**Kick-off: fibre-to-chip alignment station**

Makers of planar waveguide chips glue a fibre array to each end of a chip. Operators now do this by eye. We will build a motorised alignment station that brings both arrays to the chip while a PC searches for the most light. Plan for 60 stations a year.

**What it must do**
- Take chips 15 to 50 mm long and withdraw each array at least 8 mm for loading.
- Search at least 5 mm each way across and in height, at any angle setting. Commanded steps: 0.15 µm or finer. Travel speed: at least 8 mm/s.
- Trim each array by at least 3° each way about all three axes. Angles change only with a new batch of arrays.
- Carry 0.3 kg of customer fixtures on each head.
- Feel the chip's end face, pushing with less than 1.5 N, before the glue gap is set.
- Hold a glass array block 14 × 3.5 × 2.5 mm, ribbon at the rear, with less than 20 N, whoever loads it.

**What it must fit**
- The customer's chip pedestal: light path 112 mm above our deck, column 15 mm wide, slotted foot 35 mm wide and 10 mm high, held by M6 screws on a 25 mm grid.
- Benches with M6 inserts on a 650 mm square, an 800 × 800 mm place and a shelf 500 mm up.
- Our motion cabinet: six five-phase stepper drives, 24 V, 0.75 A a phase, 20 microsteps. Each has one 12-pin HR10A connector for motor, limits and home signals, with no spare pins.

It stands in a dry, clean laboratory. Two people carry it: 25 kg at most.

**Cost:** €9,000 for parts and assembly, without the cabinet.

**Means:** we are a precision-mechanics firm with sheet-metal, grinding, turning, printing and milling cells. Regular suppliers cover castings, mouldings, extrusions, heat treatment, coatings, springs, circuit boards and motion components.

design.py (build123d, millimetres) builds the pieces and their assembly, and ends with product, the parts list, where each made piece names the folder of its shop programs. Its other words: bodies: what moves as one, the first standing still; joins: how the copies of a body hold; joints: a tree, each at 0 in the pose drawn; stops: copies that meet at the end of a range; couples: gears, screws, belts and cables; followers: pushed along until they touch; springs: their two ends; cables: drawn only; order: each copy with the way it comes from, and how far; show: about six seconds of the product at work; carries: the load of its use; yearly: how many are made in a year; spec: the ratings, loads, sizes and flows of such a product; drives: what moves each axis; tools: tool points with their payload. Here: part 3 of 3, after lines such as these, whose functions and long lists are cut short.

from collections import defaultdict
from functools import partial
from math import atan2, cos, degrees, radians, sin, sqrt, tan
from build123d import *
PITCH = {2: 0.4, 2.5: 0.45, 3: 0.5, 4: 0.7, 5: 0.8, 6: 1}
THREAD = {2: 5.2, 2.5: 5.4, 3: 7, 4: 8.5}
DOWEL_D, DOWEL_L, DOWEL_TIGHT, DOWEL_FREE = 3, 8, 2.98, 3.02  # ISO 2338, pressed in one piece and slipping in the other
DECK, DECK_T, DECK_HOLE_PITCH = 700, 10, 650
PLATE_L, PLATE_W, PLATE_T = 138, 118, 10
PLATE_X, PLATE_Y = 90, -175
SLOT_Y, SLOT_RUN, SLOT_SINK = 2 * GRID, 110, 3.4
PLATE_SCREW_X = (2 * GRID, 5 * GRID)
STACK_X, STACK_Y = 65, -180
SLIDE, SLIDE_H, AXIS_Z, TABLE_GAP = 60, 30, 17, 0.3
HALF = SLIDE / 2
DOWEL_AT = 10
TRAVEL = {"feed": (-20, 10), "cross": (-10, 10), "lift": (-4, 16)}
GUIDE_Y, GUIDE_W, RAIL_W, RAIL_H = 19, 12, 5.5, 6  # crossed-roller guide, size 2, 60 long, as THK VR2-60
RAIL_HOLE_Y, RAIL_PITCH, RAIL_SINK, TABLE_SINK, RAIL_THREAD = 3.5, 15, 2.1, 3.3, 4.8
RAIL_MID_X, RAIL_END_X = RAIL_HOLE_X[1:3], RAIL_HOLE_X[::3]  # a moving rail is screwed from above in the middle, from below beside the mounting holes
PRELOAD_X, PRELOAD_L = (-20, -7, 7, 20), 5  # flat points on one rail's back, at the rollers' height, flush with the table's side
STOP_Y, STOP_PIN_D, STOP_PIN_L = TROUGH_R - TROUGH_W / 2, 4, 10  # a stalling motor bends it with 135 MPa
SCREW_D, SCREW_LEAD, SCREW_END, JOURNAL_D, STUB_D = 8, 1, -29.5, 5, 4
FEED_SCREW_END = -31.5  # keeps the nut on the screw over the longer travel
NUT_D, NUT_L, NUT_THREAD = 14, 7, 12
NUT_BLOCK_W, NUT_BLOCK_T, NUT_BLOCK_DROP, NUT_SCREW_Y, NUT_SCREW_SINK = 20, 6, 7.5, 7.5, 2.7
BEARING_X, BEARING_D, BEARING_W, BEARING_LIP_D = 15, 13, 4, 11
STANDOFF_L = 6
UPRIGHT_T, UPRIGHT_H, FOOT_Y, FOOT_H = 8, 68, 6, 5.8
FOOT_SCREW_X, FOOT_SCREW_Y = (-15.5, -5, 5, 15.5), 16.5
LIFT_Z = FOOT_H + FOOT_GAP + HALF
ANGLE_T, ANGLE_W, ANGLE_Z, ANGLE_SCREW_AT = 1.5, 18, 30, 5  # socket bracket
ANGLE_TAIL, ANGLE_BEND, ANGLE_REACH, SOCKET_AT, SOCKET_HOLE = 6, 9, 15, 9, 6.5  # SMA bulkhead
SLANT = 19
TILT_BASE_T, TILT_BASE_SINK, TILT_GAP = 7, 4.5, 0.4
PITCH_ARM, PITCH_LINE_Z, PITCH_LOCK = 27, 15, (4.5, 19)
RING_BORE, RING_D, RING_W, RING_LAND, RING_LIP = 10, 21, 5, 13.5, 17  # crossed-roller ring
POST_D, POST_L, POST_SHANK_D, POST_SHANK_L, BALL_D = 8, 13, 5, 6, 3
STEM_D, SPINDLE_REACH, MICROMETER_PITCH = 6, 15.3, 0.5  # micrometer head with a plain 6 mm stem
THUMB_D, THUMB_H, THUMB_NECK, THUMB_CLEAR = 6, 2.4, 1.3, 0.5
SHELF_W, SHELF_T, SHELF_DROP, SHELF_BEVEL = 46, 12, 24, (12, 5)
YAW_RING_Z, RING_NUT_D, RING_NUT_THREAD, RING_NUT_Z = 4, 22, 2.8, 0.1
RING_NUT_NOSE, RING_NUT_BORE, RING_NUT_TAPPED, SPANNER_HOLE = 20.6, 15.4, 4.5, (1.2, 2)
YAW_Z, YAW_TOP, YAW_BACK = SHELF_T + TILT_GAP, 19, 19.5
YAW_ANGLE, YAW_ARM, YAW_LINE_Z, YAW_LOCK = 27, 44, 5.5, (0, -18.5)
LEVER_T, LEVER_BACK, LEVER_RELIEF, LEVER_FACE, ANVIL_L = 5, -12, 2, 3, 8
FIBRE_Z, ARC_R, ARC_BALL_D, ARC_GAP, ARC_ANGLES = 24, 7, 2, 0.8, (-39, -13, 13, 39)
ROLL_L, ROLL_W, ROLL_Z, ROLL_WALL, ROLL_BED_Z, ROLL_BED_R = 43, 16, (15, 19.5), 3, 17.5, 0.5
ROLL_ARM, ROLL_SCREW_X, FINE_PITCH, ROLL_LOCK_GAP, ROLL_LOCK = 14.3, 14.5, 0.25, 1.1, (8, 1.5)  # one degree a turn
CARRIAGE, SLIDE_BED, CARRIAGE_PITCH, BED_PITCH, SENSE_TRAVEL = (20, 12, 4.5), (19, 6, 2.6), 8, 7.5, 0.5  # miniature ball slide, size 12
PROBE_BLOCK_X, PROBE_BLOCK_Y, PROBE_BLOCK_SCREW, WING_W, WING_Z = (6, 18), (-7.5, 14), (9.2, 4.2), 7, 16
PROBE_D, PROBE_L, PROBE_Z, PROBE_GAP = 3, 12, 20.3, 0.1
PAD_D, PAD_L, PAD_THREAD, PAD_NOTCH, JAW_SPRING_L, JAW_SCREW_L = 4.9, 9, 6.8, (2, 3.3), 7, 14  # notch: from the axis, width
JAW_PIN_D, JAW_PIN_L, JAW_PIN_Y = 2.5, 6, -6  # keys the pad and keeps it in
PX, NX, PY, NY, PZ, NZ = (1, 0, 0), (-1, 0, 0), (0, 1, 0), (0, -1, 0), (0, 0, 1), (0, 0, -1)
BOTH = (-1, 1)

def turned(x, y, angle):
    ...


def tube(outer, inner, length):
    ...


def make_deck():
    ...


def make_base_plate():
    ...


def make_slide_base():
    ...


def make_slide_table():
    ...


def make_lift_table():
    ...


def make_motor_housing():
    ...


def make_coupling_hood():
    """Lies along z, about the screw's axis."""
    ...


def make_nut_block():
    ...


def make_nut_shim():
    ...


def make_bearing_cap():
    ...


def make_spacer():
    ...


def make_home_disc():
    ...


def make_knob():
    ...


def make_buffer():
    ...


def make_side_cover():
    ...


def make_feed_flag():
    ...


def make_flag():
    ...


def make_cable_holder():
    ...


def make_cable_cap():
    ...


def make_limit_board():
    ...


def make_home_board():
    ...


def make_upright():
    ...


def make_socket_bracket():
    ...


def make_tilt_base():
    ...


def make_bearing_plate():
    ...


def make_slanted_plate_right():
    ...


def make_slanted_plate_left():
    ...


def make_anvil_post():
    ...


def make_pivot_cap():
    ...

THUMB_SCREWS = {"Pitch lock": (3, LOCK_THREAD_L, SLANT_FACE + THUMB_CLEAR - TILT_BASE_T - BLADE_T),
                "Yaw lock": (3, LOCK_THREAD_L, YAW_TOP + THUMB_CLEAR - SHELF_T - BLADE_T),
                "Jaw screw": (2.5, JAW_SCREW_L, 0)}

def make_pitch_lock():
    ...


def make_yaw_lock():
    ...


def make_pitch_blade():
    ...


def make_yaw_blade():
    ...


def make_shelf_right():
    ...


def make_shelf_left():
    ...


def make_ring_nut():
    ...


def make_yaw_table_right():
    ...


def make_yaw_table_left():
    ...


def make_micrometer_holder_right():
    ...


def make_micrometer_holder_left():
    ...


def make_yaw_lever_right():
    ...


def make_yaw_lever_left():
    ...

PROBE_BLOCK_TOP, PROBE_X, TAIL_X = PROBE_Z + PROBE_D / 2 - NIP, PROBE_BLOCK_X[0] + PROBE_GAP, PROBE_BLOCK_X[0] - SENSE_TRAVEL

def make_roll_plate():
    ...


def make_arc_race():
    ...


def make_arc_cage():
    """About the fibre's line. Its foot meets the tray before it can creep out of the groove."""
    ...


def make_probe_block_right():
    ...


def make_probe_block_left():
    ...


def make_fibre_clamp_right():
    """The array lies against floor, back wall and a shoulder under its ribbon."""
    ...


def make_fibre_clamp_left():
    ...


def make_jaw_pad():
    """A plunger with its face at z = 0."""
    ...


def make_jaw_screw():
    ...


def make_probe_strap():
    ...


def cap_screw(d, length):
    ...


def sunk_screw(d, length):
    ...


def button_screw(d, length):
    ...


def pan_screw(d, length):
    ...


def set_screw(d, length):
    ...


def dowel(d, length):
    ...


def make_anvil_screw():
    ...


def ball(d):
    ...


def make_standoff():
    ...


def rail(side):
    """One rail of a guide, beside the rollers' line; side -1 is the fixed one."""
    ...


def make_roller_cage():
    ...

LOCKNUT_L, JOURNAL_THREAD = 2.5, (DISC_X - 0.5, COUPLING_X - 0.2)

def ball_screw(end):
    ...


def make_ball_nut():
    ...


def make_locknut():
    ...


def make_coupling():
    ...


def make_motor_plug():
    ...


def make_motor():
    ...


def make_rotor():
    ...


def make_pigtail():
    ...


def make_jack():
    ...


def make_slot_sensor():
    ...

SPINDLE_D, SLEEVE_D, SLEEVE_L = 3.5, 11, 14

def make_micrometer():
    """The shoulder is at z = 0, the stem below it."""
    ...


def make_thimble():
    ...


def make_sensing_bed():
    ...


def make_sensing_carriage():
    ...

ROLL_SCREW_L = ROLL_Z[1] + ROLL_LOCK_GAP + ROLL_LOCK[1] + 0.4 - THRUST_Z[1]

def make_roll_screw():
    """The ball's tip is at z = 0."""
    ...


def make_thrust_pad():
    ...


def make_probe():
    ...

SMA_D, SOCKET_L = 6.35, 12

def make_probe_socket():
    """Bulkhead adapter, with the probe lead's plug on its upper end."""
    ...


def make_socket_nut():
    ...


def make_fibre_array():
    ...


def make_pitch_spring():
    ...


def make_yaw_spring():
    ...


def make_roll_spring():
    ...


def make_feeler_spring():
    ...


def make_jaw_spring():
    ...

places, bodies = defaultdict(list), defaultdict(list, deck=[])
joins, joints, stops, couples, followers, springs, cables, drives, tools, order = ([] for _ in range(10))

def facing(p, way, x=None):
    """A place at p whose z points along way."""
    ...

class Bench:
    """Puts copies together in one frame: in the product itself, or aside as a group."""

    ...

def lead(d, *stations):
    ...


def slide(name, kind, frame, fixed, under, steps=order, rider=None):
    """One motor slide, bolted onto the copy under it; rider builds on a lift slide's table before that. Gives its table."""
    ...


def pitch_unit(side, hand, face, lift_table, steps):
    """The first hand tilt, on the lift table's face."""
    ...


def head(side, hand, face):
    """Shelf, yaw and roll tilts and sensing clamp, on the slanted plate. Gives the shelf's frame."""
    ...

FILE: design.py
def stack(side, hand):
    """One stack; hand is 1 on the right, where outward is +x."""
    ground, aside = Bench(Location(), "deck"), Bench(Location(), "deck", side + " base plate")
    plate = aside.put("Base plate", Pos(hand * PLATE_X, PLATE_Y, DECK_T))
    foot = Pos(hand * STACK_X, STACK_Y, DECK_T + PLATE_T)
    feed, cross, lift = (f"{side} {kind}" for kind in TRAVEL)
    feed_table = slide(feed, "feed", foot * Rot(0, 0, 90 - 90 * hand), "deck", plate, aside.steps)
    ground.take(aside, PZ)
    ground.screws("Button screw M6x16", [(hand * x, PLATE_Y + s * SLOT_Y, DECK_T + PLATE_T - SLOT_SINK) for x in PLATE_SCREW_X for s in BOTH], PZ)
    cross_table = slide(cross, "cross", foot * Pos(0, 0, SLIDE_H) * Rot(0, 0, 90), feed, feed_table)

    top = foot * Pos(0, 0, 2 * SLIDE_H)
    here = Bench(top, cross)
    here.dowels([(s * DOWEL_AT, DOWEL_AT, 0) for s in BOTH], PZ, cross_table)
    upright = here.put("Upright")
    here.screws("Sunk screw M4x10", [(x, FOOT_SCREW_Y, FOOT_H) for x in FOOT_SCREW_X], PZ)
    here.put("Socket bracket", facing((0, HALF + ANGLE_T, ANGLE_Z), NY, (0, 0, hand)), PY)
    here.screws("Screw M2.5x6", [(0, HALF + ANGLE_T, ANGLE_Z + s * ANGLE_SCREW_AT) for s in BOTH], PY)
    out, back, flange = (hand, 0, 0), (-hand, 0, 0), ANGLE_BEND + ANGLE_T
    socket_y = HALF + ANGLE_T + SOCKET_AT
    here.screws("Probe socket", [(hand * (flange + ANGLE_T), socket_y, ANGLE_Z)], out)
    here.screws("Socket nut", [(hand * flange, socket_y, ANGLE_Z)], back)
    face = top * facing((0, HALF - UPRIGHT_T - SLIDE_H, LIFT_Z), NY, PX)
    slide(lift, "lift", top * facing((0, HALF - UPRIGHT_T, LIFT_Z), NY, PZ), cross, upright, rider=partial(pitch_unit, side, hand, face))
    shelf = head(side, hand, face)

    lead(1.2, (side + " roll", shelf, (hand * (PROBE_X + PROBE_L), 0, PROBE_Z), out),
         (side + " yaw", shelf, (hand * (HALF - 3), 0, ROLL_Z[1] + 1), out),
         (side + " yaw", shelf, (hand * (HALF + 4), 7, YAW_TOP), PY),
         (lift, top, (hand * (HALF + 3), -14, ANGLE_Z - 18), (0, 1, -0.3)),
         (cross, top, (hand * (HALF + 3), HALF - 4, ANGLE_Z - 6), (0, 1, 0.6)),
         (cross, top, (hand * (flange + ANGLE_T + SOCKET_L), socket_y, ANGLE_Z), back))


Bench(Location(), "deck").put("Deck")
stack("right", 1)
stack("left", -1)

if __name__ == "__main__":
    def copies(name, piece):
        return [place * piece for place in places[name]]

    assembly = Compound(children=[
        *copies("Deck", make_deck()),  # Deck
        *copies("Base plate", make_base_plate()),  # Base plate
        *copies("Slide base", make_slide_base()),  # Slide base
        *copies("Slide table", make_slide_table()),  # Slide table
        *copies("Lift table", make_lift_table()),  # Lift table
        *copies("Motor housing", make_motor_housing()),  # Motor housing
        *copies("Coupling hood", make_coupling_hood()),  # Coupling hood
        *copies("Nut block", make_nut_block()),  # Nut block
        *copies("Nut shim", make_nut_shim()),  # Nut shim
        *copies("Bearing cap", make_bearing_cap()),  # Bearing cap
        *copies("Spacer", make_spacer()),  # Spacer
        *copies("Home disc", make_home_disc()),  # Home disc
        *copies("Knob", make_knob()),  # Knob
        *copies("Buffer", make_buffer()),  # Buffer
        *copies("Side cover", make_side_cover()),  # Side cover
        *copies("Feed flag", make_feed_flag()),  # Feed flag
        *copies("Flag", make_flag()),  # Flag
        *copies("Cable holder", make_cable_holder()),  # Cable holder
        *copies("Cable cap", make_cable_cap()),  # Cable cap
        *copies("Limit board", make_limit_board()),  # Limit board
        *copies("Home board", make_home_board()),  # Home board
        *copies("Upright", make_upright()),  # Upright
        *copies("Socket bracket", make_socket_bracket()),  # Socket bracket
        *copies("Tilt base", make_tilt_base()),  # Tilt base
        *copies("Bearing plate", make_bearing_plate()),  # Bearing plate
        *copies("Slanted plate right", make_slanted_plate_right()),  # Slanted plate right
        *copies("Slanted plate left", make_slanted_plate_left()),  # Slanted plate left
        *copies("Anvil post", make_anvil_post()),  # Anvil post
        *copies("Pivot cap", make_pivot_cap()),  # Pivot cap
        *copies("Pitch lock", make_pitch_lock()),  # Pitch lock
        *copies("Yaw lock", make_yaw_lock()),  # Yaw lock
        *copies("Pitch blade", make_pitch_blade()),  # Pitch blade
        *copies("Yaw blade", make_yaw_blade()),  # Yaw blade
        *copies("Shelf right", make_shelf_right()),  # Shelf right
        *copies("Shelf left", make_shelf_left()),  # Shelf left
        *copies("Ring nut", make_ring_nut()),  # Ring nut
        *copies("Yaw table right", make_yaw_table_right()),  # Yaw table right
        *copies("Yaw table left", make_yaw_table_left()),  # Yaw table left
        *copies("Micrometer holder right", make_micrometer_holder_right()),  # Micrometer holder right
        *copies("Micrometer holder left", make_micrometer_holder_left()),  # Micrometer holder left
        *copies("Yaw lever right", make_yaw_lever_right()),  # Yaw lever right
        *copies("Yaw lever left", make_yaw_lever_left()),  # Yaw lever left
        *copies("Roll plate", make_roll_plate()),  # Roll plate
        *copies("Arc race", make_arc_race()),  # Arc race
        *copies("Arc cage", make_arc_cage()),  # Arc cage
        *copies("Probe block right", make_probe_block_right()),  # Probe block right
        *copies("Probe block left", make_probe_block_left()),  # Probe block left
        *copies("Fibre clamp right", make_fibre_clamp_right()),  # Fibre clamp right
        *copies("Fibre clamp left", make_fibre_clamp_left()),  # Fibre clamp left
        *copies("Jaw pad", make_jaw_pad()),  # Jaw pad
        *copies("Jaw screw", make_jaw_screw()),  # Jaw screw
        *copies("Probe strap", make_probe_strap()),  # Probe strap
        *copies("Pitch spring", make_pitch_spring()),  # Pitch spring
        *copies("Yaw spring", make_yaw_spring()),  # Yaw spring
        *copies("Roll spring", make_roll_spring()),  # Roll spring
        *copies("Feeler spring", make_feeler_spring()),  # Feeler spring
        *copies("Jaw spring", make_jaw_spring()),  # Jaw spring
        *copies("Fixed rail", rail(-1)),  # Fixed rail
        *copies("Moving rail", rail(1)),  # Moving rail
        *copies("Roller cage", make_roller_cage()),  # Roller cage
        *copies("Ball screw", ball_screw(SCREW_END)),  # Ball screw
        *copies("Feed screw", ball_screw(FEED_SCREW_END)),  # Feed screw
        *copies("Ball nut", make_ball_nut()),  # Ball nut
        *copies("Bearing outer ring", tube(BEARING_D, 7.7, BEARING_W)),  # Bearing outer ring
        *copies("Bearing inner ring", tube(7.6, JOURNAL_D, BEARING_W)),  # Bearing inner ring
        *copies("Locknut", make_locknut()),  # Locknut
        *copies("Coupling", make_coupling()),  # Coupling
        *copies("Motor", make_motor()),  # Motor
        *copies("Rotor", make_rotor()),  # Rotor
        *copies("Pigtail", make_pigtail()),  # Pigtail
        *copies("Jack", make_jack()),  # Jack
        *copies("Motor plug", make_motor_plug()),  # Motor plug
        *copies("Slot sensor", make_slot_sensor()),  # Slot sensor
        *copies("Roller ring outer", tube(RING_D, 14.8, RING_W)),  # Roller ring outer
        *copies("Roller ring inner", tube(14.7, RING_BORE, RING_W)),  # Roller ring inner
        *copies("Micrometer", make_micrometer()),  # Micrometer
        *copies("Thimble", make_thimble()),  # Thimble
        *copies("Roll screw", make_roll_screw()),  # Roll screw
        *copies("Roll lock", tube(ROLL_LOCK[0], 3, ROLL_LOCK[1])),  # Roll lock
        *copies("Thrust pad", make_thrust_pad()),  # Thrust pad
        *copies("Sensing bed", make_sensing_bed()),  # Sensing bed
        *copies("Sensing carriage", make_sensing_carriage()),  # Sensing carriage
        *copies("Probe", make_probe()),  # Probe
        *copies("Probe socket", make_probe_socket()),  # Probe socket
        *copies("Socket nut", make_socket_nut()),  # Socket nut
        *copies("Fibre array", make_fibre_array()),  # Fibre array
        *copies("Ball", ball(BALL_D)),  # Ball
        *copies("Arc ball", ball(ARC_BALL_D)),  # Arc ball
        *copies("Anvil screw", make_anvil_screw()),  # Anvil screw
        *copies("Standoff", make_standoff()),  # Standoff
        *copies("Dowel 3x8", dowel(DOWEL_D, DOWEL_L)),  # Dowel 3x8
        *copies("Stop pin", dowel(STOP_PIN_D, STOP_PIN_L)),  # Stop pin
        *copies("Jaw pin", dowel(JAW_PIN_D, JAW_PIN_L)),  # Jaw pin
        *copies("Preload screw", set_screw(3, PRELOAD_L)),  # Preload screw
        *copies("Set screw M2x3", set_screw(2, 3)),  # Set screw M2x3
        *copies("Set screw M2x4", set_screw(2, 4)),  # Set screw M2x4
        *copies("Set screw M4x4", set_screw(4, 4)),  # Set screw M4x4
        *copies("Set screw M5x5", set_screw(5, 5)),  # Set screw M5x5

        *copies("Set screw M6x6", set_screw(6, 6)),  # Set screw M6x6
        *copies("Pan screw M2x3", pan_screw(2, 3)),  # Pan screw M2x3
        *copies("Pan screw M2x4", pan_screw(2, 4)),  # Pan screw M2x4
        *copies("Pan screw M2x5", pan_screw(2, 5)),  # Pan screw M2x5
        *copies("Sunk screw M2x3", sunk_screw(2, 3)),  # Sunk screw M2x3
        *copies("Sunk screw M2x5", sunk_screw(2, 5)),  # Sunk screw M2x5
        *copies("Sunk screw M2x6", sunk_screw(2, 6)),  # Sunk screw M2x6
        *copies("Sunk screw M3x8", sunk_screw(3, 8)),  # Sunk screw M3x8
        *copies("Sunk screw M4x10", sunk_screw(4, 10)),  # Sunk screw M4x10
        *copies("Button screw M6x16", button_screw(6, 16)),  # Button screw M6x16
        *copies("Screw M2x6", cap_screw(2, 6)),  # Screw M2x6
        *copies("Screw M2x8", cap_screw(2, 8)),  # Screw M2x8
        *copies("Screw M2x10", cap_screw(2, 10)),  # Screw M2x10
        *copies("Screw M2.5x20", cap_screw(2.5, 20)),  # Screw M2.5x20
        *copies("Screw M2.5x6", cap_screw(2.5, 6)),  # Screw M2.5x6
        *copies("Screw M2.5x10", cap_screw(2.5, 10)),  # Screw M2.5x10
        *copies("Screw M2.5x30", cap_screw(2.5, 30)),  # Screw M2.5x30
        *copies("Screw M3x8", cap_screw(3, 8)),  # Screw M3x8
        *copies("Screw M3x10", cap_screw(3, 10)),  # Screw M3x10
        *copies("Screw M3x40", cap_screw(3, 40)),  # Screw M3x40
        *copies("Screw M4x8", cap_screw(4, 8)),  # Screw M4x8
        *copies("Screw M4x10", cap_screw(4, 10)),  # Screw M4x10
        *copies("Screw M4x18", cap_screw(4, 18)),  # Screw M4x18
    ])

ALUMINIUM, WHITE, BRIGHT = "aluminium 6061-T6", "#f2f2f2 anodised", "stainless steel"
MADE = {
    (ALUMINIUM, "#6f7185 anodised"): ["Deck"],
    (ALUMINIUM, WHITE): ["Base plate", "Slide base", "Slide table", "Lift table", "Motor housing", "Coupling hood", "Knob", "Cable holder", "Cable cap",
                         "Upright", "Tilt base", "Bearing plate"]
    + [f"{name} {side}" for name in ("Slanted plate", "Shelf", "Yaw table", "Micrometer holder", "Yaw lever") for side in ("right", "left")],
    ("aluminium 5052-H32", WHITE): ["Side cover", "Socket bracket"],
    ("stainless steel 303", BRIGHT): ["Nut block", "Spacer", "Anvil post", "Pivot cap", *THUMB_SCREWS],
    ("stainless steel 304", BRIGHT): ["Nut shim", "Home disc", "Feed flag", "Flag", "Arc cage", "Probe strap"],
    ("stainless spring steel 301", BRIGHT): ["Bearing cap", "Pitch blade", "Yaw blade"],
    ("stainless steel 420", BRIGHT): ["Roll plate", "Arc race"],
    ("spring steel", "steel"): ["Pitch spring", "Yaw spring", "Roll spring", "Feeler spring", "Jaw spring"],
    ("brass C360", "brass"): ["Ring nut"],
    ("brass C360", "nickel"): [f"{name} {side}" for name in ("Probe block", "Fibre clamp") for side in ("right", "left")],
    ("acetal (POM)", "white plastic"): ["Buffer", "Jaw pad"],
    ("FR4", "green plastic"): ["Limit board", "Home board"],
}
STANDARD = {"Screw": "ISO4762", "Pan screw": "ISO7045", "Sunk screw": "ISO10642", "Button screw": "ISO7380", "Set screw": "ISO4026"}
GUIDE, BALL_SCREW = "crossed-roller slide guide, size 2, 60 long", "ground ball screw 8 x 1, C3, ends and short preloaded nut made to order"
STEPPER = "five-phase stepper motor 28 x 32, double shaft, through-bolted, 0.72 deg, 24 V 0.75 A, 0.05 N m"
BEARING, ROLLER_RING = "angular-contact ball bearing 5x13x4, P5, of a preloaded pair", "crossed-roller bearing 10x21x5"
MICROMETER, BALL_SLIDE = "micrometer head 6.5 mm, plain 6 mm stem", "miniature ball slide 12 x 4.5 x 20, caged balls, preloaded"
PIGTAIL = "shielded 13-core cable, soft PUR jacket, with HR10A-10J-12P jack and three plugged leads, 2 A"


def thread(male, d, pitch, z0, z1, x=0, y=0):
    return {"male": male, "d": d, "pitch": pitch, "from": [x, y, z0], "to": [x, y, z1]}


def bought(name, grams, *threads, finish=BRIGHT, material="steel"):
    return {"bought": name, "grams": grams, "finish": finish, "material": material, **({"threads": list(threads)} if threads else {})}


pieces = {name: {"folder": name.lower().replace(" ", "_"), "material": material, "finish": finish} for (material, finish), names in MADE.items() for name in names}
for name, threads in {
    "Nut block": [thread(False, NUT_THREAD, 1, 0, NUT_BLOCK_T)],
    "Ring nut": [thread(True, RING_NUT_D, 1, 0, RING_NUT_THREAD)],
    "Jaw pad": [thread(False, 2.5, PITCH[2.5], PAD_L, PAD_L - PAD_THREAD)],
    "Tilt base": [thread(False, 3, PITCH[3], 0, TILT_BASE_T, *turned(s * PITCH_LOCK[0], PITCH_LOCK[1], -s * SLANT)) for s in BOTH],
    **{name: [thread(True, d, PITCH[d], -THUMB_NECK, -length)] for name, (d, length, _) in THUMB_SCREWS.items()},
}.items():
    pieces[name]["threads"] = threads
for side, hand in (("right", 1), ("left", -1)):
    pieces[f"Shelf {side}"]["threads"] = [thread(False, RING_NUT_D, 1, 0, RING_NUT_TAPPED),
                                          thread(False, 3, PITCH[3], SHELF_T, SHELF_T - THREAD[3], hand * YAW_LOCK[0], YAW_LOCK[1])]
    pieces[f"Probe block {side}"]["threads"] = [thread(False, 3, FINE_PITCH, WING_Z, ROLL_Z[1], hand * ROLL_SCREW_X, -ROLL_ARM)]
for name in ("Pitch blade", "Yaw blade"):
    pieces[name]["flexible"] = True
pieces |= {name: {"bought": f"{STANDARD[kind]} {size}", "finish": BRIGHT} for name in places for kind, _, size in [name.rpartition(" ")] if kind in STANDARD}
pieces |= {
    "Fixed rail": bought(GUIDE, 14),
    "Moving rail": bought(GUIDE, 14, *[thread(False, 3, PITCH[3], RAIL_H, RAIL_SINK, x, RAIL_HOLE_Y) for x in RAIL_MID_X]),
    "Roller cage": bought(GUIDE, 1),
    "Ball screw": bought(BALL_SCREW, 20, thread(True, JOURNAL_D, 0.5, *JOURNAL_THREAD)),
    "Feed screw": bought(BALL_SCREW, 21, thread(True, JOURNAL_D, 0.5, *JOURNAL_THREAD)),
    "Ball nut": bought(BALL_SCREW, 8, thread(True, NUT_THREAD, 1, 0, NUT_BLOCK_T - 0.5)),
    "Bearing outer ring": bought(BEARING, 1.6),
    "Bearing inner ring": bought(BEARING, 0.8),
    "Locknut": bought("round bearing locknut M5 x 0.5", 0.7, thread(False, JOURNAL_D, 0.5, 0, LOCKNUT_L)),
    "Coupling": bought("disc coupling 13 x 13 with clamp hubs, bores 4 and 5, 0.25 N m", 4, finish="aluminium", material="aluminium"),
    "Motor": bought(STEPPER, 80, finish="#f2f2f2 paint"),
    "Rotor": bought(STEPPER, 30),
    "Pigtail": bought(PIGTAIL, 9, finish="#f2f2f2 plastic", material="TPU"),
    "Jack": bought(PIGTAIL, 18, finish="#f2f2f2 paint", material="zinc"),
    "Motor plug": bought("keyed 5-way crimp plug, 1.25 pitch, friction lock, 2 A", 0.1, finish="white plastic", material="PA6"),
    "Slot sensor": bought("photo-interrupter EE-SX1108, 2 mm slot", 0.1, finish="black plastic", material="PC"),
    "Roller ring outer": bought(ROLLER_RING, 6),
    "Roller ring inner": bought(ROLLER_RING, 3),
    "Micrometer": bought(MICROMETER, 10, thread(False, SPINDLE_D, MICROMETER_PITCH, 0, SLEEVE_L), finish="#e8e8e8 paint"),
    "Thimble": bought(MICROMETER, 14, thread(True, SPINDLE_D, MICROMETER_PITCH, 4, 18), finish="#e8e8e8 paint"),
    "Roll screw": bought("ball-tipped fine adjuster M3 x 0.25 with graduated knob", 0.9, thread(True, 3, FINE_PITCH, 1, ROLL_SCREW_L)),
    "Roll lock": bought("knurled lock nut M3 x 0.25", 0.5, thread(False, 3, FINE_PITCH, 0, ROLL_LOCK[1]), finish="nickel", material="brass"),
    "Thrust pad": bought("hardened and lapped thrust pad 4 x 1", 0.1),
    "Sensing bed": bought(BALL_SLIDE, 2.3, *[thread(False, 2, PITCH[2], 0, SLIDE_BED[2], s * BED_PITCH / 2) for s in BOTH]),
    "Sensing carriage": bought(BALL_SLIDE, 4, *[thread(False, 2, PITCH[2], CARRIAGE[2], SLIDE_BED[2] + 0.2, s * CARRIAGE_PITCH / 2) for s in BOTH]),
    "Probe": bought("eddy-current distance sensor 3 x 12, 0.8 mm range, 0.1 um", 0.5),
    "Probe socket": bought("SMA bulkhead socket with the probe lead's plug", 6, thread(True, SMA_D, 0.7, 0, -9), finish="nickel", material="brass"),
    "Socket nut": bought("SMA bulkhead nut 1/4-36", 0.4, thread(False, SMA_D, 0.7, 0, 2), finish="nickel", material="brass"),
    "Fibre array": bought("8-channel fibre array block", 0.3, finish="clear", material="glass") | {"prop": True},
    "Anvil screw": bought("ball-point socket screw M3x8", 0.8, thread(True, 3, PITCH[3], 0, 1 - ANVIL_L)),
    "Preload screw": {"bought": f"ISO4026 M3x{PRELOAD_L}", "finish": BRIGHT},
    "Standoff": bought("hexagon standoff M2x6, male-female", 0.4, thread(True, 2, PITCH[2], 0, -4), thread(False, 2, PITCH[2], STANDOFF_L, STANDOFF_L - 4),
                       finish="brass", material="brass"),
    "Ball": {"bought": f"BALL {BALL_D}"},
    "Arc ball": {"bought": f"BALL {ARC_BALL_D}"},
    "Dowel 3x8": {"bought": f"ISO2338 {DOWEL_D}x{DOWEL_L}"},
    "Stop pin": {"bought": f"ISO2338 {STOP_PIN_D}x{STOP_PIN_L}"},
    "Jaw pin": {"bought": f"ISO2338 {JAW_PIN_D}x{JAW_PIN_L}"},
}


def both(seconds, **moves):
    return {"move": {f"{side} {axis.replace('_', ' ')}": v for axis, pair in moves.items() for side, v in zip(("right", "left"), pair)}, "seconds": seconds}


product = {
    "name": "Twin-stack fibre-to-chip alignment station",
    "yearly": 60,
    "pieces": pieces,
    "bodies": bodies,
    # Ball nuts, locknuts, ring nuts, preload screws, spring plugs and the screws of knobs, flags, bearing caps and pivot caps also get threadlocker
    "joins": joins,
    "joints": joints,
    "stops": stops,
    "couples": couples,
    "followers": followers,
    "springs": springs,
    "drives": drives,
    "tools": tools,
    # The cabinet feeds each of the six slides through its 12-pin jack (2 A a pin):
    #   24 V, 150 W fused supply -> stop relay -> one five-phase driver a slide, 0.75 A a phase: pins 1-5, by the 2 mm motor lead (5 x AWG 26, PTFE).
    #   5 V, 45 mA a slide, from the motion controller: pins 6 and 9, to both boards; the screen on pin 12.
    #   Limit board -> opto-isolated inputs: limits on pins 7 and 8, pre-home on pin 11, by the 1.6 mm lead from its keyed JST SH socket.
    #   Home board -> opto-isolated input: pin 10, by the 1.2 mm lead from its keyed JST SUR socket.
    #   Each probe -> its amplifier: by the 1.2 mm coaxial lead to the SMA socket behind the upright.
    # The cabinet's latching stop button drops the relay and so cuts all drivers. There are no brakes, encoders or fans.
    # The pigtail comes made up: its cores run on unspliced as the three leads, and pins 6 and 9 take two cores each. Every plug passes its way;
    # with the cable cap off, the limit lead feeds through far enough to plug its board outside the bay. The boards' plugs are left out
    "cables": cables,
    "order": order,
    "show": [
        both(1.7, feed=(-16, -16), lift=(12, 12), cross=(-8, 8)),
        both(1.4, cross=(6, -6)),
        both(0.9, lift=(4, 4), cross=(-2, 2)),
        both(0.4, lift=(6, 6), cross=(0, 0)),
        both(1.2, pitch_adjuster=(900, 900), yaw_adjuster=(1400, -1400), roll_adjuster=(900, -900)),
        both(1, pitch_adjuster=(0, 0), yaw_adjuster=(0, 0), roll_adjuster=(0, 0)),
        both(0.6, feed=(-18.5, -18.5)),
        both(2, feed=(0, 0), lift=(0, 0)),
    ],
    "carries": [{"on": [tool["on"]], "newtons": 5} for tool in tools],
    "spec": {"grams": 18000, "volts": 24},
}
